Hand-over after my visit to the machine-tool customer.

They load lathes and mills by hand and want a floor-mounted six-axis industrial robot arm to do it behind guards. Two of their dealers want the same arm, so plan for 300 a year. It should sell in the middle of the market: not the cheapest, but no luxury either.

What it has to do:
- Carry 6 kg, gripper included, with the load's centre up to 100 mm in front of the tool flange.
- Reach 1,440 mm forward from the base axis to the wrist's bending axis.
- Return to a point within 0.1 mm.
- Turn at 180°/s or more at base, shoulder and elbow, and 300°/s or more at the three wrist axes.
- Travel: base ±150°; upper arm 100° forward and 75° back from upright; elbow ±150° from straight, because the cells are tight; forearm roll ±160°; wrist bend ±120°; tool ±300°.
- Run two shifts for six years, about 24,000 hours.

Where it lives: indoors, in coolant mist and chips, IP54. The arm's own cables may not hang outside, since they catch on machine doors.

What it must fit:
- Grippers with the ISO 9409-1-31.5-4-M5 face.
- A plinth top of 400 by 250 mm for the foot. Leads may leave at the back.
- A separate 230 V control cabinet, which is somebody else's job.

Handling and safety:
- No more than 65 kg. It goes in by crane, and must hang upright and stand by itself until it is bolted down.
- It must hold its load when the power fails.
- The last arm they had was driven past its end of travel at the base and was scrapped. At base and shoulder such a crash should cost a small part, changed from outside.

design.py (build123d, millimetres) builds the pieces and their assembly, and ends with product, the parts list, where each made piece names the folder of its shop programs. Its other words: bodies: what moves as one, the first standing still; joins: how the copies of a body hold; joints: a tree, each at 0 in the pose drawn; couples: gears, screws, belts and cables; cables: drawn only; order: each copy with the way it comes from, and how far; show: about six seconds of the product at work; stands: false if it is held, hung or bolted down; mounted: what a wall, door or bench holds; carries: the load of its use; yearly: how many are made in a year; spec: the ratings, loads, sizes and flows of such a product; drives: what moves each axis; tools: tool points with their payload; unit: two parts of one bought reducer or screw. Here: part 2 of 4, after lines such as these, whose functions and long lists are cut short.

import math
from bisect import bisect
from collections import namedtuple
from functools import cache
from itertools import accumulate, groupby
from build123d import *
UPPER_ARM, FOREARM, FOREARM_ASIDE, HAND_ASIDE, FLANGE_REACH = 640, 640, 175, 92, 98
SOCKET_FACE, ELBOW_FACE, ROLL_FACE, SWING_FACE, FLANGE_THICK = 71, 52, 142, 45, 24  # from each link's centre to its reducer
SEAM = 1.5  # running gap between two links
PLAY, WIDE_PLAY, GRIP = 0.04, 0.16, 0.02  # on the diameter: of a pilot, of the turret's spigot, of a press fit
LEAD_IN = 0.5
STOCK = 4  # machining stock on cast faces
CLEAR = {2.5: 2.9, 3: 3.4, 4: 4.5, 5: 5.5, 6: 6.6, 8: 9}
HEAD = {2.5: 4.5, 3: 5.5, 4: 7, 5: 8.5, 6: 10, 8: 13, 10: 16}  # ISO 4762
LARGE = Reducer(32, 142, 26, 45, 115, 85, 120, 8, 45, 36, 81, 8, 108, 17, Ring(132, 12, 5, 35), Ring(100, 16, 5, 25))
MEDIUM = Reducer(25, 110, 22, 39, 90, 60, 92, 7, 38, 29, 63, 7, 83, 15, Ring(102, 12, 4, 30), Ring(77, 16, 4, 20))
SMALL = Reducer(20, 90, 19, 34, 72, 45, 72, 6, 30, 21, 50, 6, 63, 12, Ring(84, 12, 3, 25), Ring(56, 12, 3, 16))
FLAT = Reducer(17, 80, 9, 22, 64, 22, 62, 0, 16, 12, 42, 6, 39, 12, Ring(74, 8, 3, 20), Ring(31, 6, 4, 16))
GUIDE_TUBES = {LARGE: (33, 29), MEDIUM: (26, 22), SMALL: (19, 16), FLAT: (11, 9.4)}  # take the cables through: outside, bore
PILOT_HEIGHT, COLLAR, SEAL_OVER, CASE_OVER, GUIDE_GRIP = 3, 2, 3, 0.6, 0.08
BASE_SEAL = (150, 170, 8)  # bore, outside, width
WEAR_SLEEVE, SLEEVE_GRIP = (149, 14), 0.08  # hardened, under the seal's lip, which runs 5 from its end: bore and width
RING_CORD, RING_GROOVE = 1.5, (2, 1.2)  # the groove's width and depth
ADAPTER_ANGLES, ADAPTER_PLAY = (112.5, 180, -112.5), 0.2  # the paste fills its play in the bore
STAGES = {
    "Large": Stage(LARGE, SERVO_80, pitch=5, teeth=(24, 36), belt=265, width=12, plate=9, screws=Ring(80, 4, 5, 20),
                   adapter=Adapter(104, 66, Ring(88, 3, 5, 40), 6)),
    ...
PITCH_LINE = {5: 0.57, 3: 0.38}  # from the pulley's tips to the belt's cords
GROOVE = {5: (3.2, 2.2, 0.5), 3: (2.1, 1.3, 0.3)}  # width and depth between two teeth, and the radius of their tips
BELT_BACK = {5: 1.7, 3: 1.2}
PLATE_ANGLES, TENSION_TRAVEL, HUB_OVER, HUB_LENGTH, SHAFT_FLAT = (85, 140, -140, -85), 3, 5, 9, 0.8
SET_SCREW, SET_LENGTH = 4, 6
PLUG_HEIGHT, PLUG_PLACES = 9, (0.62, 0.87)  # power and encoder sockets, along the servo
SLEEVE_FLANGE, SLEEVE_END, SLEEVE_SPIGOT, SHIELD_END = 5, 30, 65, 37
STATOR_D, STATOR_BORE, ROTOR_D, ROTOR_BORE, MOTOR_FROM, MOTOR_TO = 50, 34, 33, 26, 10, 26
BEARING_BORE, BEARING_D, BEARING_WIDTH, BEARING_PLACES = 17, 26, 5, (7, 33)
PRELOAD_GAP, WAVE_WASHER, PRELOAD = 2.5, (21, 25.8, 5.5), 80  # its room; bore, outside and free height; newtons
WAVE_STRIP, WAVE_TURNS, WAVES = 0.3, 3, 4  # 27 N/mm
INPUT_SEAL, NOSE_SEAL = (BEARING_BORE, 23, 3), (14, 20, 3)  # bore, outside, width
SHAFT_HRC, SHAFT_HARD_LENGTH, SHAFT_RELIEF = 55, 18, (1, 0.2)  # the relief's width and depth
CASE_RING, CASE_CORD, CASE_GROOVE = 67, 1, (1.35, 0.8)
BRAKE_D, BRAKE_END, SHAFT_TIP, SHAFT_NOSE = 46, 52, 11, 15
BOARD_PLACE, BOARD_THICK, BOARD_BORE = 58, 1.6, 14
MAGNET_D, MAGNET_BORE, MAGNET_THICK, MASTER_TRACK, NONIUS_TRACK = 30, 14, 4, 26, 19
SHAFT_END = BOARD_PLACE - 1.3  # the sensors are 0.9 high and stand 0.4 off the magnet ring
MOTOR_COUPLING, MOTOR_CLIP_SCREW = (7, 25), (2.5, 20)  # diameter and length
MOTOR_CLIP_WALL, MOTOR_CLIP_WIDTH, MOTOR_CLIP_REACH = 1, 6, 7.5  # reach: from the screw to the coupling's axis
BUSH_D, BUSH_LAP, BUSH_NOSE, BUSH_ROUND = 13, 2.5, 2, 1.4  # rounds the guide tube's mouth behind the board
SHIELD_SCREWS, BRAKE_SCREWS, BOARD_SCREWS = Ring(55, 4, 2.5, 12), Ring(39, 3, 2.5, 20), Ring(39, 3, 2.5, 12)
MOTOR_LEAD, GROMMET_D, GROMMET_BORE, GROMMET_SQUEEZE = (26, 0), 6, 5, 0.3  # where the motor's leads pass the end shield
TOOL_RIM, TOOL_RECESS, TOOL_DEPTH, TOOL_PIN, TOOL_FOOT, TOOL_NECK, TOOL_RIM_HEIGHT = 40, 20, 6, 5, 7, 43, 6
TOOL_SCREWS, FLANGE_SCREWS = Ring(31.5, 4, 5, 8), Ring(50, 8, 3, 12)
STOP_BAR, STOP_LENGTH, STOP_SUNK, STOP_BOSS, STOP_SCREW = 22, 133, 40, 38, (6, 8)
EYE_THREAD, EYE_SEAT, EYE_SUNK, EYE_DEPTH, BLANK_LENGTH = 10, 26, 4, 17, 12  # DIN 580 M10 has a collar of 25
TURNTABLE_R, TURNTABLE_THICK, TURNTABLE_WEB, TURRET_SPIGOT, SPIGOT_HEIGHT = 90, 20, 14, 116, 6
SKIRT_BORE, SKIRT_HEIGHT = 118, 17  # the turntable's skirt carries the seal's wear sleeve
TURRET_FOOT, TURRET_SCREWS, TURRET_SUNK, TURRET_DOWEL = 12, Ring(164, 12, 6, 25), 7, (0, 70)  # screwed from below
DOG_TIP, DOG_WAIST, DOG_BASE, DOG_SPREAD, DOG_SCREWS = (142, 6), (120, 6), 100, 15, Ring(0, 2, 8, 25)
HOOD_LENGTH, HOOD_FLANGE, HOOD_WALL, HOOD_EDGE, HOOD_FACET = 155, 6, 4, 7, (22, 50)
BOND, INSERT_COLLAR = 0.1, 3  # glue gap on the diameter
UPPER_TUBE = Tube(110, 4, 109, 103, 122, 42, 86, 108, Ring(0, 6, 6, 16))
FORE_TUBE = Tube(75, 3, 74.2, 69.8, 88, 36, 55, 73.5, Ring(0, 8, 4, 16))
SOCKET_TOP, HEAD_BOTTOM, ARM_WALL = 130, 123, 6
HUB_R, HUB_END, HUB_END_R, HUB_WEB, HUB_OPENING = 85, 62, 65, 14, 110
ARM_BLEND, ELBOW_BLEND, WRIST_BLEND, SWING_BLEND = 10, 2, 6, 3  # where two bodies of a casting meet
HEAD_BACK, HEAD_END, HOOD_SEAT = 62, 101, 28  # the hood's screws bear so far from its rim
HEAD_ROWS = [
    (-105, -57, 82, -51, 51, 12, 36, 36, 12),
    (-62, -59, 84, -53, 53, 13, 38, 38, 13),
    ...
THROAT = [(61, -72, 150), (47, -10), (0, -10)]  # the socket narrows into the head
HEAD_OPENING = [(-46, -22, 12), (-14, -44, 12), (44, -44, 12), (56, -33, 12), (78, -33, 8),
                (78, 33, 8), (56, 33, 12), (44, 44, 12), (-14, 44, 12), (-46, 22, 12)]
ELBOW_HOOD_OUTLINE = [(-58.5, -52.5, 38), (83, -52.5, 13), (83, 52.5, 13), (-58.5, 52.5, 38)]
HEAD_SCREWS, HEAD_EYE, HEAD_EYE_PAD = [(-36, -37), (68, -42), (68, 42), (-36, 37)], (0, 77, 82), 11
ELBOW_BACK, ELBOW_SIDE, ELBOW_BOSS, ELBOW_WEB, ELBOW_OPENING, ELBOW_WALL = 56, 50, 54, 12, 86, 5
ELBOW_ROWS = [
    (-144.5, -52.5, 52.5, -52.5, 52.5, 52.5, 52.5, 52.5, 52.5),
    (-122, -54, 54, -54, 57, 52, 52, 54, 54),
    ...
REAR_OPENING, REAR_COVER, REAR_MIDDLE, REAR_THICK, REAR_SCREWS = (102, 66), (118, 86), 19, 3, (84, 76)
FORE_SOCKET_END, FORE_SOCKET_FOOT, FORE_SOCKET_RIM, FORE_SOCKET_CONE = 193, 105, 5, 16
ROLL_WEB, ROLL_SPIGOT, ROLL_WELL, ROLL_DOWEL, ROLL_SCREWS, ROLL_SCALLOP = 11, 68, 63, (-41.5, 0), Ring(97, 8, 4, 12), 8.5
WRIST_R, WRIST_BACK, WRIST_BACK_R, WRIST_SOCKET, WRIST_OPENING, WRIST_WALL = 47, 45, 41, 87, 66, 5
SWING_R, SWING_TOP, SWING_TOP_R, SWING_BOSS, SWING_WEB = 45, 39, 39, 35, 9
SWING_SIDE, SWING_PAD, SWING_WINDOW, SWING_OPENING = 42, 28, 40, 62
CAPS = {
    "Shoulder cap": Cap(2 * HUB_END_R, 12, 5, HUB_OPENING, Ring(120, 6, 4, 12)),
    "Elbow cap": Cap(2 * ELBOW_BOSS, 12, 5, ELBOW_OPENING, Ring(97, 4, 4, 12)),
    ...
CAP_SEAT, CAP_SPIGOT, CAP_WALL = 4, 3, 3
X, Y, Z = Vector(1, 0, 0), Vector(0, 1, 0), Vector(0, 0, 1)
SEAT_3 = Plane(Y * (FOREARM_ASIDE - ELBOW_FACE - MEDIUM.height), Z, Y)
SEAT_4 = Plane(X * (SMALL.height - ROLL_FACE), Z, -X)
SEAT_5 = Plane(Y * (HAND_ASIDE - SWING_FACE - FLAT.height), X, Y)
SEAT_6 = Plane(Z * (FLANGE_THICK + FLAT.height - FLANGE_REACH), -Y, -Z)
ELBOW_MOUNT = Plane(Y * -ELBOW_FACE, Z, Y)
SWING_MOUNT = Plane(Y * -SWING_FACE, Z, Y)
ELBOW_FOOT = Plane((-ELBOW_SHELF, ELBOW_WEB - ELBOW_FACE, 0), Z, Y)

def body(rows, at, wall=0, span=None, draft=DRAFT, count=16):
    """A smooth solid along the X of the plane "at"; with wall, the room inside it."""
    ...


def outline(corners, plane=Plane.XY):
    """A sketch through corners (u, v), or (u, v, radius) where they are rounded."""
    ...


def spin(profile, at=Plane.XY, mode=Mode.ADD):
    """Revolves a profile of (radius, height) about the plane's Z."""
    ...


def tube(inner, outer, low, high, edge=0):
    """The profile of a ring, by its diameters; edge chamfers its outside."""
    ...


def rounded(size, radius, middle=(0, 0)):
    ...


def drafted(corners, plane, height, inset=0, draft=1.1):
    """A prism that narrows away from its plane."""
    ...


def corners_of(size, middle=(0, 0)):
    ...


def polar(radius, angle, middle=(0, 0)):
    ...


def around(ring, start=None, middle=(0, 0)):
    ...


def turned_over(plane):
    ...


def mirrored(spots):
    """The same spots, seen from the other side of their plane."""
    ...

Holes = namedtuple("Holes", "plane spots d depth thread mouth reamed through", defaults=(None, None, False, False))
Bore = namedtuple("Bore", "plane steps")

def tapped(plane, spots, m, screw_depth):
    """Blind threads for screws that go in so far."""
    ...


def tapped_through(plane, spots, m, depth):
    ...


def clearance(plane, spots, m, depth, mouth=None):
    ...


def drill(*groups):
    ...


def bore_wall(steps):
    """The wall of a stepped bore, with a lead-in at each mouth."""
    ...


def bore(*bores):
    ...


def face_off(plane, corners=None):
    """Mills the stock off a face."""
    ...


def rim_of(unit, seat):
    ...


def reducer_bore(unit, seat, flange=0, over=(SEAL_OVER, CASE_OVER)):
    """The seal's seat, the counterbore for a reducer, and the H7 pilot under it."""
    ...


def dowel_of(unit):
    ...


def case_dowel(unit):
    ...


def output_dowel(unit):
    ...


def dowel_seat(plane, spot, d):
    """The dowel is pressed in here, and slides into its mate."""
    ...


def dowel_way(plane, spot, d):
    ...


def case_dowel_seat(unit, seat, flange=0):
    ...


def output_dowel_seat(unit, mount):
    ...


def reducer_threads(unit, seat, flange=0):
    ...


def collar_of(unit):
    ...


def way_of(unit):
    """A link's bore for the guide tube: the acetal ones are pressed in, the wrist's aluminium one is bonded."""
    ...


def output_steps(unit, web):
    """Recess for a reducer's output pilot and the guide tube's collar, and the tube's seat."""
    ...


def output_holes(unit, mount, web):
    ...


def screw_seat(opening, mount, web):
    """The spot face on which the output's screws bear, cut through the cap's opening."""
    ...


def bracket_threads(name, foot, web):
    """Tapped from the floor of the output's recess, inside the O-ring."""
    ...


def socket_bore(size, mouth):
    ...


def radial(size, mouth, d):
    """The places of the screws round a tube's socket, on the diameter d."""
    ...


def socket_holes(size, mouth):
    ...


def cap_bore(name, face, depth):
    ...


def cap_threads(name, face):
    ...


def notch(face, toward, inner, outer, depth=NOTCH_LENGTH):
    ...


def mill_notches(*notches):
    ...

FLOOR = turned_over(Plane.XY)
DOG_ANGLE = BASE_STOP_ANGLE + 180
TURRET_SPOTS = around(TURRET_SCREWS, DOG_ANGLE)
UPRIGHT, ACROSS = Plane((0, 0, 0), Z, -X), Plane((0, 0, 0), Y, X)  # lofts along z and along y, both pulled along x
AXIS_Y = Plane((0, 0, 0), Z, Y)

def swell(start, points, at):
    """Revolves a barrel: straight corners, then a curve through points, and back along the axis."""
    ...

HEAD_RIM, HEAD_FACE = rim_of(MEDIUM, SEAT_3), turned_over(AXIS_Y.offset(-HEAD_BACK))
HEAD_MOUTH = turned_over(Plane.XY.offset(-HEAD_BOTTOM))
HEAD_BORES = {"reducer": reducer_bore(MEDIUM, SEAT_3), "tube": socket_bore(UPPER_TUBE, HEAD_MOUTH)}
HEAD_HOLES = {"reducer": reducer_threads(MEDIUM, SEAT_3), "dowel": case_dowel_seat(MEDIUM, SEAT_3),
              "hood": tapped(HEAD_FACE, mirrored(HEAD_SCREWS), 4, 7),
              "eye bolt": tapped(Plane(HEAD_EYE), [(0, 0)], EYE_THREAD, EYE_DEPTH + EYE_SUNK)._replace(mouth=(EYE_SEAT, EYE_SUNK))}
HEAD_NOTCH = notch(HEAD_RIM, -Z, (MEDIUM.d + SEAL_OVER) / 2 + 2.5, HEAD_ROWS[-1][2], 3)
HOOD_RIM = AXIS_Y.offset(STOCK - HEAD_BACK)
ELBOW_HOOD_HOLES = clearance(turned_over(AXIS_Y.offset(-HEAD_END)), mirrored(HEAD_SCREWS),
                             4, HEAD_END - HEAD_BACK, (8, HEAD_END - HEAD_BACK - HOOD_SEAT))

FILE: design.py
@cache
def arm_head_skin():
    with BuildPart() as skin:
        add(body(HEAD_ROWS, ACROSS, span=(-HEAD_BACK - STOCK, HEAD_ROWS[-1][0])))
        spin([(0, -HEAD_BOTTOM - STOCK), (UPPER_TUBE.socket / 2, -HEAD_BOTTOM - STOCK), *THROAT])
        fillet(skin.edges(Select.NEW).sort_by(SortBy.LENGTH)[-1], ARM_BLEND)
    return skin.part


@cache
def arm_head_room():
    with BuildPart() as room:
        add(body(HEAD_ROWS, ACROSS, ARM_WALL - 1, (14 - HEAD_BACK, SEAT_3.origin.Y - MEDIUM.seat), count=10))
        spin(tube(0, EYE_SEAT + 6, -HEAD_EYE_PAD, 0, 2), Plane(HEAD_EYE), Mode.SUBTRACT)
        extrude(outline(HEAD_OPENING, AXIS_Y.offset(-HEAD_BACK - STOCK)), STOCK + 20, Y)
        mouth = UPPER_TUBE.d / 2 - 4
        spin([(0, -HEAD_BOTTOM - STOCK), (mouth, -HEAD_BOTTOM - STOCK), (mouth, -56, 20), (mouth - 7, -25), (0, -25)])
    return room.part


def make_arm_head():
    with BuildPart() as head:
        add(arm_head_skin())
        add(arm_head_room(), mode=Mode.SUBTRACT)
        for face in (HEAD_RIM, HEAD_FACE, HEAD_MOUTH):
            face_off(face)
        bore(*HEAD_BORES.values())
        mill_notches(HEAD_NOTCH)
        drill(*HEAD_HOLES.values(), *socket_holes(UPPER_TUBE, HEAD_MOUTH))
    return head.part


@cache
def elbow_hood_skin():
    with BuildPart() as hood:
        add(drafted(ELBOW_HOOD_OUTLINE, HOOD_RIM, HEAD_BACK - HEAD_END - STOCK, draft=1.5))
        fillet(hood.faces().sort_by(Axis.Y)[0].edges(), 7)
    return hood.part


@cache
def elbow_hood_room():
    with BuildPart() as room:
        add(drafted(HEAD_OPENING, HOOD_RIM, HEAD_BACK - HEAD_END - STOCK + HOOD_WALL, draft=1.5))
        fillet(room.faces().sort_by(Axis.Y)[0].edges(), 3)
    return room.part


def make_elbow_hood():
    with BuildPart() as hood:
        add(elbow_hood_skin())
        add(elbow_hood_room(), mode=Mode.SUBTRACT)
        face_off(turned_over(HEAD_FACE))
        drill(ELBOW_HOOD_HOLES)
    return hood.part


def tube_length(size):
    ends = SOCKET_TOP + HEAD_BOTTOM if size == UPPER_TUBE else FORE_SOCKET_END + WRIST_SOCKET
    return (UPPER_ARM if size == UPPER_TUBE else FOREARM) - ends + 2 * (size.depth - INSERT_COLLAR)


def tube_holes(size):
    engaged = size.depth - INSERT_COLLAR
    mouths = [Plane.XY.offset(engaged), turned_over(Plane.XY.offset(tube_length(size) - engaged))]
    return [clearance(p, [(0, 0)], size.screws.m, size.wall + 1) for mouth in mouths for p in radial(size, mouth, size.d)]


def tube_profile(size):
    r, R, length = size.d / 2 - size.wall, size.d / 2, tube_length(size)
    fit, bored, land = size.fit / 2, size.bore / 2, size.depth - INSERT_COLLAR + 1
    end = [(r, land + 1), (bored, land), (bored, 0.3), (bored + 0.3, 0),
           (fit - LEAD_IN, 0), (fit, LEAD_IN), (fit, land), (R, land + 1)]
    return end + [(radius, length - z) for radius, z in end[::-1]]


def make_tube(size):
    with BuildPart() as link:
        spin(tube_profile(size))
        drill(*tube_holes(size))
    return link.part


def insert_profile(size):
    """A ring that is bonded into a tube's end and takes the screws. z = 0 is the socket's floor"""
    r, R, end = size.insert / 2, (size.bore - BOND) / 2, size.depth - 4
    return [(r + 1, 0), (size.collar / 2 - LEAD_IN, 0), (size.collar / 2, LEAD_IN), (size.collar / 2, INSERT_COLLAR),
            (R, INSERT_COLLAR), (R, end - 1), (R - 1, end), (r + 1, end), (r, end - 1), (r, 1)]


def insert_holes(size):
    d = size.bore
    return [tapped_through(p, [(0, 0)], size.screws.m, (d - size.insert) / 2 + 1)
            for p in radial(size, Plane.XY.offset(size.depth), d)]


def make_tube_insert(size):
    with BuildPart() as insert:
        spin(insert_profile(size))
        drill(*insert_holes(size))
    return insert.part


# ---------------------------------------------------------------- elbow and forearm
ELBOW_RIM, ELBOW_REAR, ELBOW_WINDOW = rim_of(SMALL, SEAT_4), Plane(X * ELBOW_BACK, Z, X), AXIS_Y.offset(ELBOW_SIDE)
REAR_SPOTS, ELBOW_SPOT = corners_of(REAR_SCREWS, (REAR_MIDDLE, 0)), 2 * (ELBOW_BOSS + ELBOW_BLEND + 1)
ELBOW_BORES = {
    "reducer": reducer_bore(SMALL, SEAT_4),
    "output": Bore(turned_over(ELBOW_MOUNT), output_steps(MEDIUM, ELBOW_WEB)),
    "cap": cap_bore("Elbow cap", ELBOW_WINDOW, 15),
}
ELBOW_HOLES = {
    "reducer": reducer_threads(SMALL, SEAT_4),
    "case dowel": case_dowel_seat(SMALL, SEAT_4),
    "output": output_holes(MEDIUM, ELBOW_MOUNT, ELBOW_WEB),
    "output dowel": output_dowel_seat(MEDIUM, ELBOW_MOUNT),
    "cap": cap_threads("Elbow cap", ELBOW_WINDOW),
    "rear": tapped(ELBOW_REAR, REAR_SPOTS, 4, 7),
    "bracket": bracket_threads("Elbow bracket", ELBOW_FOOT, ELBOW_WEB),
}
ELBOW_NOTCHES = {"axis 3": notch(turned_over(ELBOW_MOUNT), -Z, ELBOW_BOSS - 3, ELBOW_BOSS),
                 "axis 4": notch(ELBOW_RIM, Z, FORE_SOCKET_FOOT / 2 - 3, ELBOW_ROWS[0][4] + 1)}


@cache
def elbow_housing_skin():
    with BuildPart() as skin:
        add(body(ELBOW_ROWS, Plane.XY, count=22))
        spin(tube(0, 2 * ELBOW_BOSS, -ELBOW_FACE - STOCK, ELBOW_SIDE + STOCK), AXIS_Y)
        fillet(skin.edges(Select.NEW), ELBOW_BLEND)
    return skin.part


@cache
def elbow_housing_room():
    with BuildPart() as room:
        add(body(ELBOW_ROWS, Plane.XY, ELBOW_WALL, (SEAT_4.origin.X + SMALL.seat, ELBOW_BACK - 13), count=12))
        spin(tube(0, 2 * ELBOW_BOSS + 2, ELBOW_SIDE - 14, ELBOW_SIDE), AXIS_Y, Mode.SUBTRACT)
        spin(tube(0, 2 * ELBOW_BOSS + 2, -ELBOW_FACE, ELBOW_WEB + 2 - ELBOW_FACE), AXIS_Y, Mode.SUBTRACT)
        spin(tube(0, ELBOW_OPENING + 4, ELBOW_WEB + 2 - ELBOW_FACE, ELBOW_SIDE - 14), AXIS_Y)
        extrude(outline(rounded(REAR_OPENING, 8, (REAR_MIDDLE, 0)), ELBOW_REAR.offset(STOCK)), STOCK + 20, -X)
    return room.part


def make_elbow_housing():
    with BuildPart() as housing:
        add(elbow_housing_skin())
        add(elbow_housing_room(), mode=Mode.SUBTRACT)
        for face in (ELBOW_RIM, ELBOW_REAR):
            face_off(face)
        for face in (ELBOW_WINDOW, turned_over(ELBOW_MOUNT)):
            spin(tube(0, ELBOW_SPOT, 0, 2 * STOCK), face, Mode.SUBTRACT)
        screw_seat(ELBOW_OPENING, ELBOW_MOUNT, ELBOW_WEB)
        bore(*ELBOW_BORES.values())
        mill_notches(*ELBOW_NOTCHES.values())
        drill(*ELBOW_HOLES.values())
    return housing.part


def screw_holes(spots, m):
    return [(*spot, CLEAR[m]) for spot in spots]


def recess_profile(steps):
    """The same recess as a bore's, for a turned piece that stands on z = 0: from the inside out."""
    return [(r, -z) for r, z in reversed(bore_wall(steps))]


# Roll flange and forearm socket share a frame, with z = 0 on the reducer's output.
ROLL_JOINT, FORE_MOUTH = Plane.XY.offset(ROLL_WEB), Plane.XY.offset(FORE_SOCKET_END - ROLL_FACE)
FORE_TOP, FORE_R, ROLL_PILOT = FORE_MOUTH.origin.Z, FORE_SOCKET_FOOT / 2, (ROLL_SPIGOT - PLAY) / 2
ROLL_PROFILE = [(way_of(SMALL) / 2, ROLL_WEB - LEAD_IN), *recess_profile(output_steps(SMALL, ROLL_WEB))[1:],
                (FORE_R - 1, 0), (FORE_R, 1), (FORE_R, ROLL_WEB), (ROLL_PILOT, ROLL_WEB),
                (ROLL_PILOT, ROLL_WEB + PILOT_HEIGHT - LEAD_IN), (ROLL_PILOT - LEAD_IN, ROLL_WEB + PILOT_HEIGHT),
                (ROLL_WELL / 2, ROLL_WEB + PILOT_HEIGHT), (ROLL_WELL / 2, ROLL_WEB), (way_of(SMALL) / 2 + LEAD_IN, ROLL_WEB)]
ROLL_HOLES = {"output": output_holes(SMALL, Plane.XY, ROLL_WEB), "output dowel": output_dowel_seat(SMALL, Plane.XY),
              "forearm": tapped_through(FLOOR, around(ROLL_SCREWS), ROLL_SCREWS.m, ROLL_WEB),
              "forearm dowel": dowel_seat(ROLL_JOINT, ROLL_DOWEL, dowel_of(SMALL))}
ROLL_NOTCH = notch(FLOOR, X, FORE_R - 3, FORE_R)
FORE_SOCKET_PROFILE = [(ROLL_SPIGOT / 2, ROLL_WEB + RING_GROOVE[1]),
                       (ROLL_SPIGOT / 2 + RING_GROOVE[0], ROLL_WEB + RING_GROOVE[1]), (ROLL_SPIGOT / 2 + RING_GROOVE[0], ROLL_WEB),
                       (FORE_R, ROLL_WEB), (FORE_R, ROLL_WEB + FORE_SOCKET_RIM),
                       (FORE_TUBE.socket / 2, ROLL_WEB + FORE_SOCKET_CONE),
                       (FORE_TUBE.socket / 2, FORE_TOP - 1.5), (FORE_TUBE.socket / 2 - 1.5, FORE_TOP),
                       *[(r, z + FORE_TOP) for r, z in bore_wall(socket_bore(FORE_TUBE, FORE_MOUTH).steps)],
                       (ROLL_SPIGOT / 2, FORE_TOP - FORE_TUBE.depth)]
FORE_SOCKET_HOLES = {
    "flange": clearance(ROLL_JOINT.offset(FORE_SOCKET_CONE), around(ROLL_SCREWS), ROLL_SCREWS.m, FORE_SOCKET_CONE,
                        (ROLL_SCALLOP, FORE_SOCKET_CONE - FORE_SOCKET_RIM)),
    "dowel": dowel_way(turned_over(ROLL_JOINT), ROLL_DOWEL, dowel_of(SMALL)),
}


def make_roll_flange():
    with BuildPart() as flange:
        spin(ROLL_PROFILE)
        mill_notches(ROLL_NOTCH)
        drill(*ROLL_HOLES.values())
    return flange.part


def make_forearm_socket():
    with BuildPart() as socket:
        spin(FORE_SOCKET_PROFILE)
        drill(*FORE_SOCKET_HOLES.values(), *socket_holes(FORE_TUBE, FORE_MOUTH))
    return socket.part


# ---------------------------------------------------------------- wrist
AXIS_X, CARTRIDGE_TURN = Plane((0, 0, 0), Z, X), Rot(0, 0, 90)  # each motor's leads lie aside from the harness
WRIST_RIM, WRIST_REAR, WRIST_MOUTH = rim_of(FLAT, SEAT_5), turned_over(AXIS_Y.offset(-WRIST_BACK)), AXIS_X.offset(WRIST_SOCKET)
WRIST_BORES = {"reducer": reducer_bore(FLAT, SEAT_5, SLEEVE_FLANGE),
               "cap": cap_bore("Wrist cap", WRIST_REAR, 13), "tube": socket_bore(FORE_TUBE, WRIST_MOUTH)}
WRIST_HOLES = {"reducer": reducer_threads(FLAT, SEAT_5, SLEEVE_FLANGE), "cap": cap_threads("Wrist cap", WRIST_REAR),
               "dowel": case_dowel_seat(FLAT, Plane(SEAT_5.location * CARTRIDGE_TURN), SLEEVE_FLANGE)}
WRIST_NOTCH = notch(WRIST_RIM, Z, WRIST_R - 3, WRIST_R)


@cache
def wrist_housing_skin():
    with BuildPart() as skin:
        swell([(WRIST_R, -WRIST_RIM.origin.Y - STOCK)], [(WRIST_R, 10), (WRIST_R - 1.5, 28), (WRIST_BACK_R + 0.2, WRIST_BACK),
                                                         (WRIST_BACK_R - 1.3, WRIST_BACK + STOCK)], turned_over(AXIS_Y))
        r = FORE_TUBE.socket / 2
        spin([(0, 0), (r - 6, 0), (r, 44, 150), (r, WRIST_SOCKET + STOCK), (0, WRIST_SOCKET + STOCK)], AXIS_X)
        fillet(skin.edges(Select.NEW), WRIST_BLEND)
    return skin.part


@cache
def wrist_housing_room():
    ring = SEAT_5.origin.Y - SLEEVE_FLANGE - FLAT.seat
    with BuildPart() as room:
        spin([(0, 10), (FORE_TUBE.d / 2 - 8, 10), (FORE_TUBE.d / 2 - 4, 50),
              (FORE_TUBE.d / 2 - 4, WRIST_SOCKET + STOCK), (0, WRIST_SOCKET + STOCK)], AXIS_X)
        spin(tube(0, 2 * WRIST_R, ring, 60), AXIS_Y, Mode.SUBTRACT)
        spin([(0, 12 - WRIST_BACK), (WRIST_R - WRIST_WALL - 3, 12 - WRIST_BACK, 3), (WRIST_R - WRIST_WALL, ring, 3), (0, ring)],
             AXIS_Y)
    return room.part


def make_wrist_housing():
    with BuildPart() as housing:
        add(wrist_housing_skin())
        add(wrist_housing_room(), mode=Mode.SUBTRACT)
        for face in (WRIST_RIM, WRIST_REAR, WRIST_MOUTH):
            face_off(face)
        bore(*WRIST_BORES.values())
        mill_notches(WRIST_NOTCH)
        drill(*WRIST_HOLES.values(), *socket_holes(FORE_TUBE, WRIST_MOUTH))
    return housing.part


HAND_RIM, HAND_TOP, HAND_WINDOW = rim_of(FLAT, SEAT_6), Plane.XY.offset(SWING_TOP), AXIS_Y.offset(SWING_SIDE)
SWING_BORES = {
    "reducer": reducer_bore(FLAT, SEAT_6, SLEEVE_FLANGE),
    "output": Bore(turned_over(SWING_MOUNT), output_steps(FLAT, SWING_WEB)),
    "cap": cap_bore("Hand cap", HAND_TOP, 13),
    "window": cap_bore("Window cap", HAND_WINDOW, 22),
}
SWING_HOLES = {
    "reducer": reducer_threads(FLAT, SEAT_6, SLEEVE_FLANGE),
    "case dowel": case_dowel_seat(FLAT, Plane(SEAT_6.location * CARTRIDGE_TURN), SLEEVE_FLANGE),
    "output": output_holes(FLAT, SWING_MOUNT, SWING_WEB),
    "output dowel": output_dowel_seat(FLAT, SWING_MOUNT),
    "cap": cap_threads("Hand cap", HAND_TOP),
    "window": cap_threads("Window cap", HAND_WINDOW),
}
SWING_NOTCHES = {"axis 5": notch(turned_over(SWING_MOUNT), Z, SWING_BOSS - 2.5, SWING_BOSS),
                 "axis 6": notch(HAND_RIM, Y, SWING_R - 2, SWING_R)}


@cache
def swing_body_skin():
    with BuildPart() as skin:
        low, high = HAND_RIM.origin.Z - STOCK, SWING_TOP + STOCK
        spin([(0, low), (SWING_R, low), (SWING_R, -42, 80), (SWING_TOP_R, -8, 80), (SWING_TOP_R, high), (0, high)])
        spin([(0, -SWING_FACE - STOCK), (SWING_BOSS, -SWING_FACE - STOCK), (SWING_BOSS, 0),
              (SWING_PAD, 0), (SWING_PAD, SWING_SIDE + STOCK), (0, SWING_SIDE + STOCK)], AXIS_Y)
        fillet(skin.edges(Select.NEW), SWING_BLEND)
    return skin.part


@cache
def swing_body_room():
    with BuildPart() as room:
        ring, r = SEAT_6.origin.Z + SLEEVE_FLANGE + FLAT.seat, SWING_TOP_R - WRIST_WALL
        spin([(0, ring), (r + 4, ring, 2), (r, -12), (r, SWING_TOP - 12, 2), (0, SWING_TOP - 12)])
    return room.part


def make_swing_body():
    with BuildPart() as swing:
        add(swing_body_skin())
        add(swing_body_room(), mode=Mode.SUBTRACT)
        for face in (HAND_RIM, HAND_TOP, turned_over(SWING_MOUNT)):
            face_off(face)
        spin(tube(0, 2 * SWING_PAD + 2, 0, 2 * STOCK), HAND_WINDOW, Mode.SUBTRACT)
        screw_seat(SWING_WINDOW, SWING_MOUNT, SWING_WEB)
        bore(*SWING_BORES.values())
        mill_notches(*SWING_NOTCHES.values())
        drill(*SWING_HOLES.values())
    return swing.part


def cap_profile(cap):
    """A domed cover on z = 0, with a spigot and a hollow inside."""
    R, spigot, top = cap.d / 2, cap.opening / 2 - 0.1, cap.height
    room, ceiling = spigot - CAP_WALL, cap.ceiling
    return [(0, ceiling), (room, ceiling, 1), (room, -CAP_SPIGOT), (spigot - LEAD_IN, -CAP_SPIGOT),
            (spigot, LEAD_IN - CAP_SPIGOT), (spigot, 0), (R, 0), (R, 1),
            (R - 0.15 * top, 0.68 * top, 0.6 * top), (0.35 * R, top, 1.5 * R), (0, top)]


def cap_holes(cap):
    """Each head sits in a scallop that opens through the rim."""
    m = cap.screws.m
    return clearance(Plane.XY.offset(cap.height), around(cap.screws), m, cap.height,
                     (cap.d - cap.screws.circle + 2, cap.height - CAP_SEAT))


def make_cap(name):
    with BuildPart() as cap:
        spin(cap_profile(CAPS[name]))
        drill(cap_holes(CAPS[name]))
    return cap.part


# ---------------------------------------------------------------- turntable and tool flange
SKIRT_R = (WEAR_SLEEVE[0] + SLEEVE_GRIP) / 2
TURNTABLE_PROFILE = [(way_of(LARGE) / 2, TURNTABLE_WEB - LEAD_IN), *recess_profile(output_steps(LARGE, TURNTABLE_WEB))[1:],
                     (SKIRT_BORE / 2, 0), (SKIRT_BORE / 2, -SKIRT_HEIGHT), (SKIRT_R - 1, -SKIRT_HEIGHT),
                     (SKIRT_R, -WEAR_SLEEVE[1]), (SKIRT_R, 0),
                     (TURNTABLE_R - 1, 0), (TURNTABLE_R, 1), (TURNTABLE_R, TURNTABLE_THICK - LEAD_IN),
                     (TURNTABLE_R - LEAD_IN, TURNTABLE_THICK), ((TURRET_SPIGOT - WIDE_PLAY) / 2, TURNTABLE_THICK),
                     ((TURRET_SPIGOT - WIDE_PLAY) / 2, TURNTABLE_THICK + SPIGOT_HEIGHT - LEAD_IN),
                     ((TURRET_SPIGOT - WIDE_PLAY) / 2 - LEAD_IN, TURNTABLE_THICK + SPIGOT_HEIGHT),
                     (HUB_OPENING / 2, TURNTABLE_THICK + SPIGOT_HEIGHT),
                     (HUB_OPENING / 2, TURNTABLE_WEB), (way_of(LARGE) / 2 + LEAD_IN, TURNTABLE_WEB)]
DOG = Rot(0, 0, DOG_ANGLE)
DOG_FACES = [Plane((*polar(DOG_BASE, a), TURNTABLE_THICK / 2), Z, (*polar(1, a), 0)) for a in (-DOG_SPREAD, DOG_SPREAD)]
DOG_FOOT = DOG_BASE - TURNTABLE_R
TURNTABLE_HOLES = {
    "output": output_holes(LARGE, Plane.XY, TURNTABLE_WEB),
    "output dowel": output_dowel_seat(LARGE, Plane.XY),
    "turret": clearance(FLOOR, mirrored(TURRET_SPOTS), TURRET_SCREWS.m, TURNTABLE_THICK, (11, TURRET_SUNK)),
    "turret dowel": dowel_seat(Plane.XY.offset(TURNTABLE_THICK), TURRET_DOWEL, dowel_of(LARGE)),
}
DOG_THREADS = [tapped(Plane(DOG * face.offset(-DOG_FOOT).location), [(0, 0)], DOG_SCREWS.m, DOG_SCREWS.length - DOG_FOOT)
               for face in DOG_FACES]
TURNTABLE_NOTCH = notch(FLOOR, -Y, TURNTABLE_R - 3, TURNTABLE_R)


def make_turntable():
    with BuildPart() as turntable:
        spin(TURNTABLE_PROFILE)
        mill_notches(TURNTABLE_NOTCH)
        drill(*TURNTABLE_HOLES.values(), *DOG_THREADS)
    return turntable.part


def make_wear_sleeve():
    """Its end slopes, to lead the seal's lip on."""
    (inner, width), R = WEAR_SLEEVE, BASE_SEAL[0] / 2
    with BuildPart() as sleeve:
        spin([(inner / 2, -width), (inner / 2 + 0.1, -width), (R, 1.5 - width), (R, 0), (inner / 2, 0)])
    return sleeve.part


def dog_outline():
    """A tongue on a foot that is hollowed to the turntable's rim; a flat bears each screw's head."""
    along = lambda across: polar(across, DOG_SPREAD + 90, polar(DOG_BASE, DOG_SPREAD))
    end = DOG_SPREAD + 6
    side = [(*DOG_TIP, 2), (*DOG_WAIST, 20), along(-8), (*along(10), 2), polar(0.1, end + 90, polar(TURNTABLE_R, end))]
    return [*side, (TURNTABLE_R / math.cos(math.radians(end)), 0, TURNTABLE_R), *mirrored(side[::-1])]


DOG_HOLES = [clearance(face, [(0, 0)], DOG_SCREWS.m, DOG_FOOT + 1) for face in DOG_FACES]


def make_stop_dog():
    with BuildPart() as dog:
        extrude(outline(dog_outline()), TURNTABLE_THICK, Z)
        drill(*DOG_HOLES)
    return dog.part


STOP_PROFILE = tube(0, STOP_BAR - PLAY, -STOP_SUNK, STOP_LENGTH - STOP_SUNK, 1)


def make_stop_bar():
    with BuildPart() as bar:
        spin(STOP_PROFILE)
    return bar.part


TOOL_FACE = Plane.XY.offset(FLANGE_THICK)
# The flange is solid between its two recesses: it closes the hollow shaft of axis 6.
FLANGE_PROFILE = [(0, PILOT_HEIGHT + 0.5), *recess_profile([(FLAT.pilot, PILOT_HEIGHT + 0.5)]), (FLAT.hub / 2 - LEAD_IN, 0),
                  (FLAT.hub / 2, LEAD_IN), (FLAT.hub / 2, TOOL_FOOT - 1), (FLAT.hub / 2 - 1, TOOL_FOOT),
                  (TOOL_NECK / 2, TOOL_FOOT), (TOOL_NECK / 2, FLANGE_THICK - TOOL_RIM_HEIGHT - LEAD_IN),
                  (TOOL_NECK / 2 - LEAD_IN, FLANGE_THICK - TOOL_RIM_HEIGHT),
                  ((TOOL_RIM - PLAY / 2) / 2, FLANGE_THICK - TOOL_RIM_HEIGHT),
                  ((TOOL_RIM - PLAY / 2) / 2, FLANGE_THICK - LEAD_IN), ((TOOL_RIM - PLAY / 2) / 2 - LEAD_IN, FLANGE_THICK),
                  *[(r, z + FLANGE_THICK) for r, z in bore_wall([(TOOL_RECESS, TOOL_DEPTH)])], (0, FLANGE_THICK - TOOL_DEPTH)]
FLANGE_HOLES = {
    "tool": tapped(TOOL_FACE, around(TOOL_SCREWS), TOOL_SCREWS.m, TOOL_SCREWS.length),
    "tool pin": Holes(TOOL_FACE, [(TOOL_SCREWS.circle / 2, 0)], TOOL_PIN, 7, reamed=True),
    "output": clearance(FLOOR, around(FLANGE_SCREWS), FLANGE_SCREWS.m, TOOL_FOOT),
    "dowel": output_dowel_seat(FLAT, Plane.XY)._replace(depth=TOOL_FOOT, through=True),
}
FLANGE_NOTCH = notch(FLOOR, -X, FLAT.hub / 2 - 2.5, FLAT.hub / 2)


def make_tool_flange():
    with BuildPart() as flange:
        spin(FLANGE_PROFILE)
        mill_notches(FLANGE_NOTCH)
        drill(*FLANGE_HOLES.values())
    return flange.part


# ---------------------------------------------------------------- belt drives
def pulley_tips(stage, teeth):
    return round(teeth * stage.pitch / math.pi - 2 * PITCH_LINE[stage.pitch], 2)


def centres(stage):
    """From the axis to the servo's shaft, for the belt's length."""
    small, large = (teeth * stage.pitch / math.pi for teeth in stage.teeth)
    free = stage.belt - math.pi * (small + large) / 2
    return round((free + math.sqrt(free ** 2 - 2 * (large - small) ** 2)) / 4, 1)


def levels(stage):
    """Heights of the teeth's two ends and of the servo's face."""
    top = -stage.unit.seat - 3
    return top, top - stage.width - 2, -stage.unit.seat - 2 - stage.servo.reach


Pulley = namedtuple("Pulley", "teeth tips bore hub length key screws")


def pulley_of(stage, driven):
    """Hub first, then the teeth: the two hubs guide the belt from opposite sides."""
    top, bottom, _ = levels(stage)
    teeth, hub = stage.teeth[driven], -top - stage.unit.boss_height - 1 if driven else HUB_LENGTH
    return Pulley(teeth, pulley_tips(stage, teeth), stage.unit.shaft if driven else stage.servo.shaft,
                  hub, hub + top - bottom, 0 if driven else stage.servo.key, (0, 90) if driven else (90,))


def pulley_profile(p):
    hub, r = round(p.tips + HUB_OVER) / 2, p.bore / 2
    return [(r, LEAD_IN), (r + LEAD_IN, 0), (hub - LEAD_IN, 0), (hub, LEAD_IN), (hub, p.hub), (p.tips / 2, p.hub),
            (p.tips / 2, p.length - 0.3), (p.tips / 2 - 0.3, p.length), (r + LEAD_IN, p.length), (r, p.length - LEAD_IN)]


def set_screw_planes(p, radius):
    return [Plane((*polar(radius, a), p.hub / 2), Z, (*polar(1, a), 0)) for a in p.screws]


def pulley_holes(p):
    hub = round(p.tips + HUB_OVER) / 2
    return [tapped_through(plane, [(0, 0)], SET_SCREW, hub - p.bore / 2 + 1) for plane in set_screw_planes(p, hub)]


def keyway_top(p):
    return p.bore / 2 + 0.45 * p.key + 0.1  # ISO 773


def tooth_gap(p, stage):
    """One side of a gap that lies along X: where it leaves the tips' circle, the two ends of its flank, and its root."""
    (width, depth, tip), R = GROOVE[stage.pitch], p.tips / 2
    centre = Vector(math.sqrt((R - tip) ** 2 - (width / 2 + tip) ** 2), width / 2 + tip)
    mouth, foot = centre * (R / (R - tip)), min(R - depth + width / 2, centre.X - 0.05)
    return (mouth.X, mouth.Y), (centre.X, width / 2), (foot, width / 2), (foot - width / 2, 0)

def make_pulley(stage, driven):
    p, tip = pulley_of(stage, driven), GROOVE[stage.pitch][2]
    mouth, shoulder, foot, root = tooth_gap(p, stage)
    with BuildSketch(mode=Mode.PRIVATE) as gap:
        with BuildLine():
            RadiusArc(mouth, shoulder, tip)
            Line(shoulder, foot)
            Polyline(mouth, (mouth[0] + 1, mouth[1]), (mouth[0] + 1, 0))
            mirror(about=Plane.XZ)
            ThreePointArc(foot, root, *mirrored([foot]))
        make_face()
    with BuildPart() as pulley:
        spin(pulley_profile(p))
        with BuildSketch(Plane.XY.offset(p.hub)):
            with PolarLocations(0, p.teeth):
                add(gap.sketch)
        extrude(amount=p.length - p.hub, dir=Z, mode=Mode.SUBTRACT)
        if p.key:
            extrude(outline(corners_of((keyway_top(p), p.key), (keyway_top(p) / 2, 0))), p.length, Z, mode=Mode.SUBTRACT)
        drill(*pulley_holes(p))
    return pulley.part


def make_belt(stage):
    """The belt's back, on the pulleys' tips."""
    c, (small, large) = centres(stage), (pulley_tips(stage, teeth) / 2 for teeth in stage.teeth)
    angle = math.degrees(math.acos((large - small) / c))
    with BuildPart() as belt:
        for grow, mode in ((BELT_BACK[stage.pitch], Mode.ADD), (0, Mode.SUBTRACT)):
            with BuildSketch(Plane.XY.offset(levels(stage)[1] + 1)):
                with BuildLine():
                    wheel = ThreePointArc(*(polar(large + grow, a) for a in (angle, 180, -angle)))
                    pinion = ThreePointArc(*(polar(small + grow, a, (c, 0)) for a in (-angle, 0, angle)))
                    Line(wheel @ 1, pinion @ 0)
                    Line(pinion @ 1, wheel @ 0)
                make_face()
            extrude(amount=stage.width, dir=Z, mode=mode)
    return belt.part


def plate_spots(stage):
    return [polar(stage.screws.circle / 2, a) for a in PLATE_ANGLES]


def adapter_spots(stage):
    return [polar(stage.adapter.fixing.circle / 2, a) for a in ADAPTER_ANGLES]


def adapter_height(stage):
    return -levels(stage)[2] - stage.plate - stage.unit.boss_height


def adapter_profile(stage):
    """z = 0 on the motor plate; the collar at the top lies in the housing's pilot bore."""
    r, neck, R, top = stage.adapter.bore / 2, stage.adapter.d / 2, (stage.unit.boss - ADAPTER_PLAY) / 2, adapter_height(stage)
    collar = top - stage.unit.seat + stage.unit.boss_height
    return [(r, 0), (neck - LEAD_IN, 0), (neck, LEAD_IN), (neck, collar), (R - LEAD_IN, collar), (R, collar + LEAD_IN),
            (R, top - LEAD_IN), (R - LEAD_IN, top), (r, top)]


def adapter_holes(stage):
    m, screws = stage.adapter.fixing.m, stage.screws
    return {"reducer's screws": clearance(FLOOR, adapter_spots(stage), m, adapter_height(stage), (HEAD[m] + 1, stage.adapter.sunk)),
            "plate's screws": tapped(FLOOR, plate_spots(stage), screws.m, screws.length - stage.plate)}


def make_motor_adapter(stage):
    """Open toward the servo, for the belt."""
    reach = stage.unit.boss / 2
    with BuildPart() as adapter:
        spin(adapter_profile(stage))
        extrude(outline(corners_of((reach, stage.adapter.bore), (reach / 2, 0))), adapter_height(stage), Z, mode=Mode.SUBTRACT)
        drill(*adapter_holes(stage).values())
    return adapter.part


def motor_plate_outline(stage):
    c, half, edge = centres(stage), stage.servo.side / 2, stage.screws.m + 3
    (_, wide), (back, narrow) = plate_spots(stage)[:2]
    side = [(c + half, half, half / 5), (c + 6, half, 12), (round(c / 2), round(wide + edge - 1), 12),
            (-5, round(wide + edge - 1), 12), (round(back - edge - 1), round(narrow + edge - 3), 7)]
    return side + mirrored(side[::-1])


def motor_plate_holes(stage):
    return tapped_through(Plane.XY.offset(stage.plate), around(stage.servo.fixing, middle=(centres(stage), 0)),
                          stage.servo.fixing.m, stage.plate)


def motor_plate_bores(stage):
    return [(centres(stage), stage.servo.pilot), (0, GUIDE_TUBES[stage.unit][0] + TENSION_TRAVEL + 1)]


def make_motor_plate(stage):
    """z = 0 is the servo's face. The slots let the plate slide on its adapter to tension the belt."""
    with BuildPart() as motor_plate:
        extrude(outline(motor_plate_outline(stage)), stage.plate, Z)
        with BuildSketch():
            with Locations(plate_spots(stage)):
                SlotCenterToCenter(TENSION_TRAVEL, CLEAR[stage.screws.m])
        extrude(amount=stage.plate, mode=Mode.SUBTRACT)
        for x, d in motor_plate_bores(stage):
            spin([(0, 0), (d / 2, 0), (d / 2, stage.plate), (0, stage.plate)], Plane((x, 0, 0)), Mode.SUBTRACT)
        drill(motor_plate_holes(stage))
    return motor_plate.part


def guide_profile(unit, end, web):
    """Turns with the output, and lines the link's web; its collar lies between the two. z = 0 on the output face."""
    outer, inner = (d / 2 for d in GUIDE_TUBES[unit])
    top, low, edge = PILOT_HEIGHT + COLLAR, end - unit.height, 0.3 * (outer - inner)
    return [(inner, low + edge), (inner + edge, low), (outer - edge, low), (outer, low + edge), (outer, PILOT_HEIGHT),
            (collar_of(unit) / 2, PILOT_HEIGHT), (collar_of(unit) / 2, top), (outer, top),
            (outer, web + 1 - edge), (outer - edge, web + 1), (inner + edge, web + 1), (inner, web + 1 - edge)]


WEBS = {"Large": HUB_WEB, "Medium": ELBOW_WEB, "Small": ROLL_WEB, "Wrist": SWING_WEB}  # under the output screws
GUIDES = {size: guide_profile(stage.unit, levels(stage)[1] - 4, WEBS[size]) for size, stage in STAGES.items()}
BUSH_SEAT = BOARD_PLACE + 1 + BUSH_LAP  # where the wrist's tube ends
GUIDES["Wrist"] = guide_profile(FLAT, -BUSH_SEAT, WEBS["Wrist"])
BUSH_GRIP, BUSH_WAY = (GUIDE_TUBES[FLAT][0] - GUIDE_GRIP) / 2, GUIDE_TUBES[FLAT][1] / 2
BUSH_PROFILE = [(BUSH_WAY, 0), (BUSH_WAY, -BUSH_NOSE, BUSH_ROUND), (BUSH_D / 2, -BUSH_NOSE), (BUSH_D / 2, BUSH_LAP),
                (BUSH_GRIP + 0.3, BUSH_LAP), (BUSH_GRIP, BUSH_LAP - 0.3), (BUSH_GRIP, 0)]


def make_guide_tube(size):
    with BuildPart() as guide:
        spin(GUIDES[size])
    return guide.part


def make_guide_bush():
    with BuildPart() as bush:
        spin(BUSH_PROFILE)
    return bush.part


def roller_race(unit, gap):
    """The vee of the crossed-roller bearing, from the input side up."""
    r, z = unit.hub / 2 + gap, unit.flange * 0.6
    return [(r, z - 2), (r + 2, z), (r, z + 2)]


def back_threads(stage):
    m = stage.adapter.fixing.m
    return Holes(turned_over(Plane.XY.offset(-stage.unit.boss_height)), adapter_spots(stage), m, 2 * m + 1.5, through=True)


def case_threads(stage):
    """The largest unit can be screwed from either side."""
    unit = stage.unit
    flange = Holes(FLOOR, around(unit.fixing, 0), unit.fixing.m, unit.flange, through=True)
    return [back_threads(stage)] + [flange] * (unit == LARGE)


def output_threads(unit):
    rings = [unit.output] + [FLANGE_SCREWS] * (unit == FLAT)
    return [Holes(Plane.XY, around(ring), ring.m, 2 * ring.m + 2, through=True) for ring in rings]


def make_reducer_case(unit, stage=None):
    with BuildPart() as case:
        r, R = unit.hub / 2 + 0.05, unit.d / 2
        front = [(R, 0), (R, unit.flange), (r, unit.flange), *roller_race(unit, 0.05)[::-1]]
        if stage:
            boss, shaft = (unit.boss - PLAY) / 2, unit.shaft / 2 + 0.05
            spin([*front, (r, 6), (shaft, 6), (shaft, -unit.boss_height),
                  (boss - 1, -unit.boss_height), (boss, 1 - unit.boss_height), (boss, 0)])
            drill(*case_threads(stage))
        else:
            spin([*front, (r, 2), (SLEEVE_SPIGOT / 2, 2), (SLEEVE_SPIGOT / 2, 0)])
            spin(tube(CASE_RING, CASE_RING + 2 * CASE_GROOVE[0], 0, CASE_GROOVE[1]), mode=Mode.SUBTRACT)
        drill(clearance(Plane.XY.offset(unit.flange), around(unit.fixing), unit.fixing.m, unit.flange),
              dowel_way(FLOOR, *mirrored([case_dowel(unit)]), dowel_of(unit)))
    return case.part


def cam_span(unit):
    return (2, SHAFT_TIP) if unit == FLAT else (unit.height - 2 * unit.output.m - 14, unit.height - 2 * unit.output.m - 4)


def make_reducer_output(unit):
    """z = 0 on the output face."""
    r, cam, pilot, ring = unit.hub / 2, unit.cam / 2 + 0.05, (unit.pilot - PLAY) / 2, unit.ring / 2
    if unit == FLAT:
        low, hollow, way = 2.5, SHAFT_TIP + 0.3, unit.bore / 2
    else:
        low, hollow, way = 6.2, cam_span(unit)[1] + 0.2, unit.shaft / 2 + 0.05
    rim, floor = ring + RING_GROOVE[0], unit.height - RING_GROOVE[1]
    groove = [(rim, unit.height), (rim, floor), (ring, floor), (ring, unit.height)]
    with BuildPart() as output:
        spin([(cam, low), (r, low), *roller_race(unit, 0), (r, unit.height - LEAD_IN), (r - LEAD_IN, unit.height), *groove,
              (pilot, unit.height), (pilot, unit.height + PILOT_HEIGHT - LEAD_IN), (pilot - LEAD_IN, unit.height + PILOT_HEIGHT),
              (way, unit.height + PILOT_HEIGHT), (way, hollow), (cam, hollow)], Plane.XY.offset(-unit.height))
        if unit == FLAT:
            spin(tube(0, NOSE_SEAL[1], SHAFT_TIP, SHAFT_NOSE + 0.3), Plane.XY.offset(-unit.height), Mode.SUBTRACT)
        drill(*output_threads(unit), dowel_way(Plane.XY, output_dowel(unit), dowel_of(unit))._replace(through=True))
    return output.part


def flat_on_shaft(d, low, high, angle=0, mode=Mode.SUBTRACT):
    plane = Plane((0, 0, low), (*polar(1, angle), 0), Z)
    extrude(outline(corners_of((4, d), (d / 2 - SHAFT_FLAT + 2, 0)), plane), high - low, Z, mode=mode)


def make_wave_generator(unit, stage=None):
    low, high = cam_span(unit)
    with BuildPart() as generator:
        if stage:
            end = levels(stage)[1]
            spin(tube(unit.bore, unit.shaft - PLAY / 2, end, unit.height + PILOT_HEIGHT - 1, LEAD_IN))
            spin(tube(unit.bore, unit.cam, low, high))
            spin(tube(unit.bore, unit.shaft + 6, 6.2, low))
            for angle in (0, -90):
                flat_on_shaft(unit.shaft, end, -unit.boss_height - 1, angle)
        else:
            spin(tube(unit.shaft, unit.cam, low, high))
            flat_on_shaft(unit.shaft, low, high, mode=Mode.ADD)
    return generator.part


def seal_place(unit):
    return unit.height - SEAM - 1 - unit.seal


def seal_of(unit):
    return unit.hub, unit.d + SEAL_OVER, unit.seal


def make_seal(inner, outer, width):
    """Its open side is at z = 0. As fitted."""
    r, R, wall = inner / 2, outer / 2, min(2, width / 4)
    with BuildPart() as seal:
        spin([(R, 0), (R, width), (r + wall / 2, width), (r, wall), (r, 0.7 * wall), (r + wall / 2, wall / 4),
              (r + 1.25 * wall, wall / 4), (r + 1.25 * wall, width - wall), (R - wall, width - wall), (R - wall, 0)])
    return seal.part


def make_o_ring(inner, cord=RING_CORD):
    with BuildPart() as ring:
        Torus((inner + cord) / 2, cord / 2)
    return ring.part


def make_servo(servo):
    """Flange, stator and brake housing, encoder cap and two sockets; z = 0 on the flange's face."""
    half, step = servo.side / 2, -0.78 * servo.length
    with BuildPart() as case:
        extrude(outline(rounded((servo.side, servo.side), half / 5)), servo.flange, -Z)
        with BuildSketch(Plane.XY.offset(-servo.flange)):
            Rectangle(servo.side, servo.side)
            with Locations([polar(servo.fixing.circle / 2 + 8, a) for a in (45, 135, 225, 315)]):
                Circle(HEAD[servo.fixing.m] / 2 + 9, mode=Mode.SUBTRACT)
        extrude(amount=step + servo.flange, dir=Z)
        spin(tube(0, 0.94 * servo.side, -servo.length, step, 2))
        spin(tube(0, servo.pilot - PLAY, -1, 2.5, LEAD_IN))
        for place in PLUG_PLACES:
            with Locations((-half, 0, -place * servo.length)):
                Box(2 * PLUG_HEIGHT, 0.3 * servo.side, 16)
        spin(rotor_profile(servo, 0.05), mode=Mode.SUBTRACT)
        drill(clearance(Plane.XY, around(servo.fixing), servo.fixing.m, servo.flange))
    return case.part


def rotor_profile(servo, gap):
    r, drum = (servo.shaft - PLAY / 2) / 2 + gap, 0.27 * servo.side + 6 * gap
    disc, length = 0.34 * servo.side + 6 * gap, servo.length
    return [(0, servo.reach), (r - LEAD_IN, servo.reach), (r, servo.reach - LEAD_IN), (r, -0.12 * length + gap),
            (drum, -0.12 * length + gap), (drum, -0.52 * length - gap), (r, -0.52 * length - gap), (r, -0.66 * length + gap),
            (disc, -0.66 * length + gap), (disc, -0.69 * length - gap),
            (r, -0.69 * length - gap), (r, -0.9 * length - gap), (0, -0.9 * length - gap)]


def make_servo_shaft(servo):
    """Shaft with its key, magnets and brake disc."""
    with BuildPart() as rotor:
        spin(rotor_profile(servo, 0))
        with Locations((servo.shaft / 2 - 0.05 * servo.key, 0, servo.reach - 11)):
            Box(servo.key, servo.key - PLAY / 2, 18)
    return rotor.part


# ---------------------------------------------------------------- wrist cartridges
SHIELD_BACK, SLEEVE_BACK, BRAKE_BACK = (turned_over(Plane.XY.offset(-z)) for z in (SHIELD_END, SLEEVE_END, BRAKE_END))
SLEEVE_R, BEARING_SEAT, BEARING_SHOULDER = (FLAT.boss - PLAY) / 2, (BEARING_D - GRIP / 2) / 2, INPUT_SEAL[1] / 2
SLEEVE_PROFILE = [(BEARING_SHOULDER + 0.3, 1.5), (BEARING_SHOULDER, 1.2), (BEARING_SHOULDER, BEARING_WIDTH - BEARING_PLACES[0]),
                  (BEARING_SEAT, BEARING_WIDTH - BEARING_PLACES[0]), (BEARING_SEAT, -BEARING_PLACES[0]),
                  (BEARING_SEAT + LEAD_IN, -BEARING_PLACES[0] - LEAD_IN), (STATOR_D / 2 - 1, -BEARING_PLACES[0] - LEAD_IN),
                  (STATOR_D / 2 - 1, -MOTOR_FROM), (STATOR_D / 2, -MOTOR_FROM), (STATOR_D / 2, LEAD_IN - SLEEVE_END),
                  (STATOR_D / 2 + LEAD_IN, -SLEEVE_END), (SLEEVE_R - LEAD_IN, -SLEEVE_END), (SLEEVE_R, LEAD_IN - SLEEVE_END),
                  (SLEEVE_R, -SLEEVE_FLANGE), (FLAT.d / 2, -SLEEVE_FLANGE), (FLAT.d / 2, 0),
                  ((SLEEVE_SPIGOT - PLAY) / 2, 0), ((SLEEVE_SPIGOT - PLAY) / 2, 1.2), ((SLEEVE_SPIGOT - PLAY) / 2 - 0.3, 1.5)]
SLEEVE_HOLES = {"shield": tapped(SLEEVE_BACK, around(SHIELD_SCREWS), SHIELD_SCREWS.m,
                                 SHIELD_SCREWS.length - SHIELD_END + SLEEVE_END),
                "reducer": clearance(Plane.XY, around(FLAT.fixing), FLAT.fixing.m, SLEEVE_FLANGE),
                "dowel": dowel_way(Plane.XY, case_dowel(FLAT), dowel_of(FLAT))._replace(depth=SLEEVE_FLANGE, through=True),
                "motor cable": Holes(SLEEVE_BACK, [MOTOR_LEAD], GROMMET_D, SLEEVE_END - MOTOR_TO, through=True)}
SHIELD_NOSE = BEARING_WIDTH - BEARING_PLACES[1]
FLOATING_SEAT, WASHER_FLOOR = (BEARING_D + PLAY / 2) / 2, -BEARING_PLACES[1] - PRELOAD_GAP
SHIELD_PROFILE = [(WAVE_WASHER[0] / 2, -SHIELD_END), (SLEEVE_R - 0.5, -SHIELD_END), (SLEEVE_R - 0.2, 0.3 - SHIELD_END),
                  (SLEEVE_R - 0.2, -SLEEVE_END), ((STATOR_D - PLAY) / 2, -SLEEVE_END),
                  ((STATOR_D - PLAY) / 2, SHIELD_NOSE - LEAD_IN), ((STATOR_D - PLAY) / 2 - LEAD_IN, SHIELD_NOSE),
                  (FLOATING_SEAT + LEAD_IN, SHIELD_NOSE), (FLOATING_SEAT, SHIELD_NOSE - LEAD_IN),
                  (FLOATING_SEAT, WASHER_FLOOR), (WAVE_WASHER[0] / 2, WASHER_FLOOR)]
BRAKE_SPOTS, BOARD_SPOTS = around(BRAKE_SCREWS, 60), around(BOARD_SCREWS, 0)
SHIELD_HOLES = {"sleeve": clearance(SHIELD_BACK, around(SHIELD_SCREWS), SHIELD_SCREWS.m, SHIELD_END - SLEEVE_END),
                "brake": tapped_through(SHIELD_BACK, BRAKE_SPOTS, BRAKE_SCREWS.m, SHIELD_END + SHIELD_NOSE),
                "motor cable": Holes(SHIELD_BACK, [MOTOR_LEAD], GROMMET_D, SHIELD_END + SHIELD_NOSE, through=True)}
MAGNET_FROM = SHAFT_END - MAGNET_THICK
SHAFT_STEPS = [(NOSE_SEAL[0], SHAFT_NOSE, SHAFT_TIP), (FLAT.shaft - PLAY / 2, SHAFT_TIP, 2),
               (BEARING_BORE + GRIP / 2, 2, -BEARING_PLACES[0]),
               (BEARING_BORE + 2, -BEARING_PLACES[0], 2 - MOTOR_FROM), (ROTOR_BORE + 3, 2 - MOTOR_FROM, -MOTOR_FROM),
               (ROTOR_BORE - PLAY, -MOTOR_FROM, -MOTOR_TO), (BEARING_BORE + 2, -MOTOR_TO, SHIELD_NOSE),
               (BEARING_BORE + GRIP / 2, SHIELD_NOSE, -SHIELD_END), (FLAT.shaft - PLAY / 2, -SHIELD_END, -MAGNET_FROM),
               (MAGNET_BORE - PLAY, -MAGNET_FROM, -SHAFT_END)]  # diameter, from, to
SHAFT_FLATS = [(2, SHAFT_TIP), (-MAGNET_FROM, -SHIELD_END)]
GROUND_STEPS = [*SHAFT_STEPS[:3], SHAFT_STEPS[7]]  # nose, wave generator, front seal and bearing, rear bearing
RELIEF_PLACES = [(d, low if top > 0 else top - SHAFT_RELIEF[0]) for d, top, low in GROUND_STEPS]  # diameter, lower edge


def shaft_profile(stock=0):
    """stock: left a side on the steps that are ground."""
    wall = []
    for (d, top, low), before, after in zip(SHAFT_STEPS, [(0,)] + SHAFT_STEPS, SHAFT_STEPS[1:] + [(0,)]):
        r = d / 2 + stock * ((d, top, low) in GROUND_STEPS)
        wall += [(r - 0.3, top), (r, top - 0.3)] if d > before[0] else [(r, top)]
        wall += [(r, low + 0.3), (r - 0.3, low)] if d > after[0] else [(r, low)]
    return [(FLAT.bore / 2, SHAFT_NOSE), *wall, (FLAT.bore / 2, -SHAFT_END)]


def make_motor_sleeve():
    with BuildPart() as sleeve:
        spin(SLEEVE_PROFILE)
        drill(*SLEEVE_HOLES.values())
    return sleeve.part


def make_end_shield():
    with BuildPart() as shield:
        spin(SHIELD_PROFILE)
        drill(*SHIELD_HOLES.values())
    return shield.part


def make_rotor_shaft():
    with BuildPart() as shaft:
        spin(shaft_profile())
        for d, low in RELIEF_PLACES:
            spin(tube(d - 2 * SHAFT_RELIEF[1], d + 1, low, low + SHAFT_RELIEF[0]), mode=Mode.SUBTRACT)
        for low, high in SHAFT_FLATS:
            flat_on_shaft(FLAT.shaft, low, high)
    return shaft.part


def make_ring(inner, outer, low, high):
    with BuildPart() as ring:
        spin(tube(inner, outer, low, high))
    return ring.part


def make_wave_washer():
    """Wavy turns between two flat ones, as fitted and 0.2 into the bearing that they press."""
    (inner, outer, _), height = WAVE_WASHER, PRELOAD_GAP + 0.2
    rise, half = (height - (WAVE_TURNS + 2) * WAVE_STRIP) / WAVE_TURNS, 0.33 * inner
    with BuildPart() as washer:
        spin(tube(inner, outer, WASHER_FLOOR, WASHER_FLOOR + height))
        for row in range(WAVE_TURNS + 1):
            gap = [(-half, 0), *[(0, -rise)] * (row > 0), (half, 0), *[(0, rise)] * (row < WAVE_TURNS)]
            level = Z * (WASHER_FLOOR + WAVE_STRIP + row * (WAVE_STRIP + rise))
            for k in range(WAVES):
                out = X.rotate(Axis.Z, (k + row / 2) * 360 / WAVES)
                extrude(outline(gap, Plane(level, Z.cross(out), out)), outer, out, mode=Mode.SUBTRACT)
    return washer.part


def make_stator():
    with BuildPart() as stator:
        spin(tube(STATOR_BORE, STATOR_D - PLAY, -MOTOR_TO, -MOTOR_FROM))
        with BuildSketch(Plane.XY.offset(-MOTOR_TO)):
            with PolarLocations(STATOR_BORE / 2 + 2, 12, 15):
                SlotOverall(7, 2.5)
        extrude(amount=MOTOR_TO - MOTOR_FROM, mode=Mode.SUBTRACT)
    return stator.part


def make_bearing_ring(outer):
    """Bearing 6803, on z = 0; the outer ring carries the shields and the balls, which run in the inner ring's groove."""
    r, R, land, middle = BEARING_BORE / 2, BEARING_D / 2, 1.45, BEARING_WIDTH / 2
    inner = r + land + 0.03 * outer
    race = [(inner, middle - 0.9), (inner - 0.6, middle), (inner, middle + 0.9)]
    with BuildPart() as ring:
        if outer:
            spin([(inner, 0.3), *race, (inner, BEARING_WIDTH - 0.3), (R - land, BEARING_WIDTH - 0.3), (R - land, BEARING_WIDTH),
                  (R, BEARING_WIDTH), (R, 0), (R - land, 0), (R - land, 0.3)])
        else:
            spin([(r, 0), (inner, 0), *race, (inner, BEARING_WIDTH), (r, BEARING_WIDTH)])
    return ring.part


def brake_disc_profile(gap):
    r, R = FLAT.shaft / 2 + 2.5 + gap, BRAKE_SCREWS.circle / 2 - 3 + gap
    return [(FLAT.shaft / 2, -SHIELD_END - 0.5 * (not gap)), (r, -SHIELD_END - 0.5 * (not gap)), (r, -SHIELD_END - 2 + gap),
            (R, -SHIELD_END - 2 + gap), (R, -SHIELD_END - 4.5 - gap), (r, -SHIELD_END - 4.5 - gap),
            (r, -SHIELD_END - 9 - gap), (FLAT.shaft / 2, -SHIELD_END - 9 - gap)]


BRAKE_THREADS = Holes(BRAKE_BACK, BOARD_SPOTS, BOARD_SCREWS.m, 8, through=True)


def make_brake():
    with BuildPart() as brake:
        spin(tube(FLAT.shaft + 1, BRAKE_D, -BRAKE_END, -SHIELD_END, LEAD_IN))
        spin(brake_disc_profile(0.15), mode=Mode.SUBTRACT)
        drill(clearance(BRAKE_BACK, BRAKE_SPOTS, BRAKE_SCREWS.m, BRAKE_END - SHIELD_END), BRAKE_THREADS)
    return brake.part


def make_brake_disc():
    with BuildPart() as disc:
        spin(brake_disc_profile(0))
        with BuildSketch(Plane.XY.offset(-SHIELD_END - 9)):
            Circle(FLAT.shaft / 2 + 1)
            with Locations((FLAT.shaft / 2 - SHAFT_FLAT + 2, 0)):
                Rectangle(4, FLAT.shaft, mode=Mode.INTERSECT)
        extrude(amount=8.5)
    return disc.part


def make_encoder_board():
    """Its two sensors look at the magnet ring's tracks."""
    with BuildPart() as board:
        spin(tube(BOARD_BORE, BRAKE_D, 0, BOARD_THICK))
        with Locations(BOARD_SPOTS):
            Hole(2.7 / 2)
    return board.part


def make_motor_coupling():
    """Both halves, along Z."""
    d, length = MOTOR_COUPLING
    with BuildPart() as coupling:
        spin(tube(0, d, -length / 2, MOTOR_CLIP_WIDTH / 2, LEAD_IN))
        spin(tube(0, d - 1, MOTOR_CLIP_WIDTH / 2 - length, -length / 2))
    return coupling.part


MOTOR_CLIP_AXIS = Plane((0, -MOTOR_CLIP_REACH, MOTOR_COUPLING[0] / 2 + MOTOR_CLIP_WALL), Z, X)
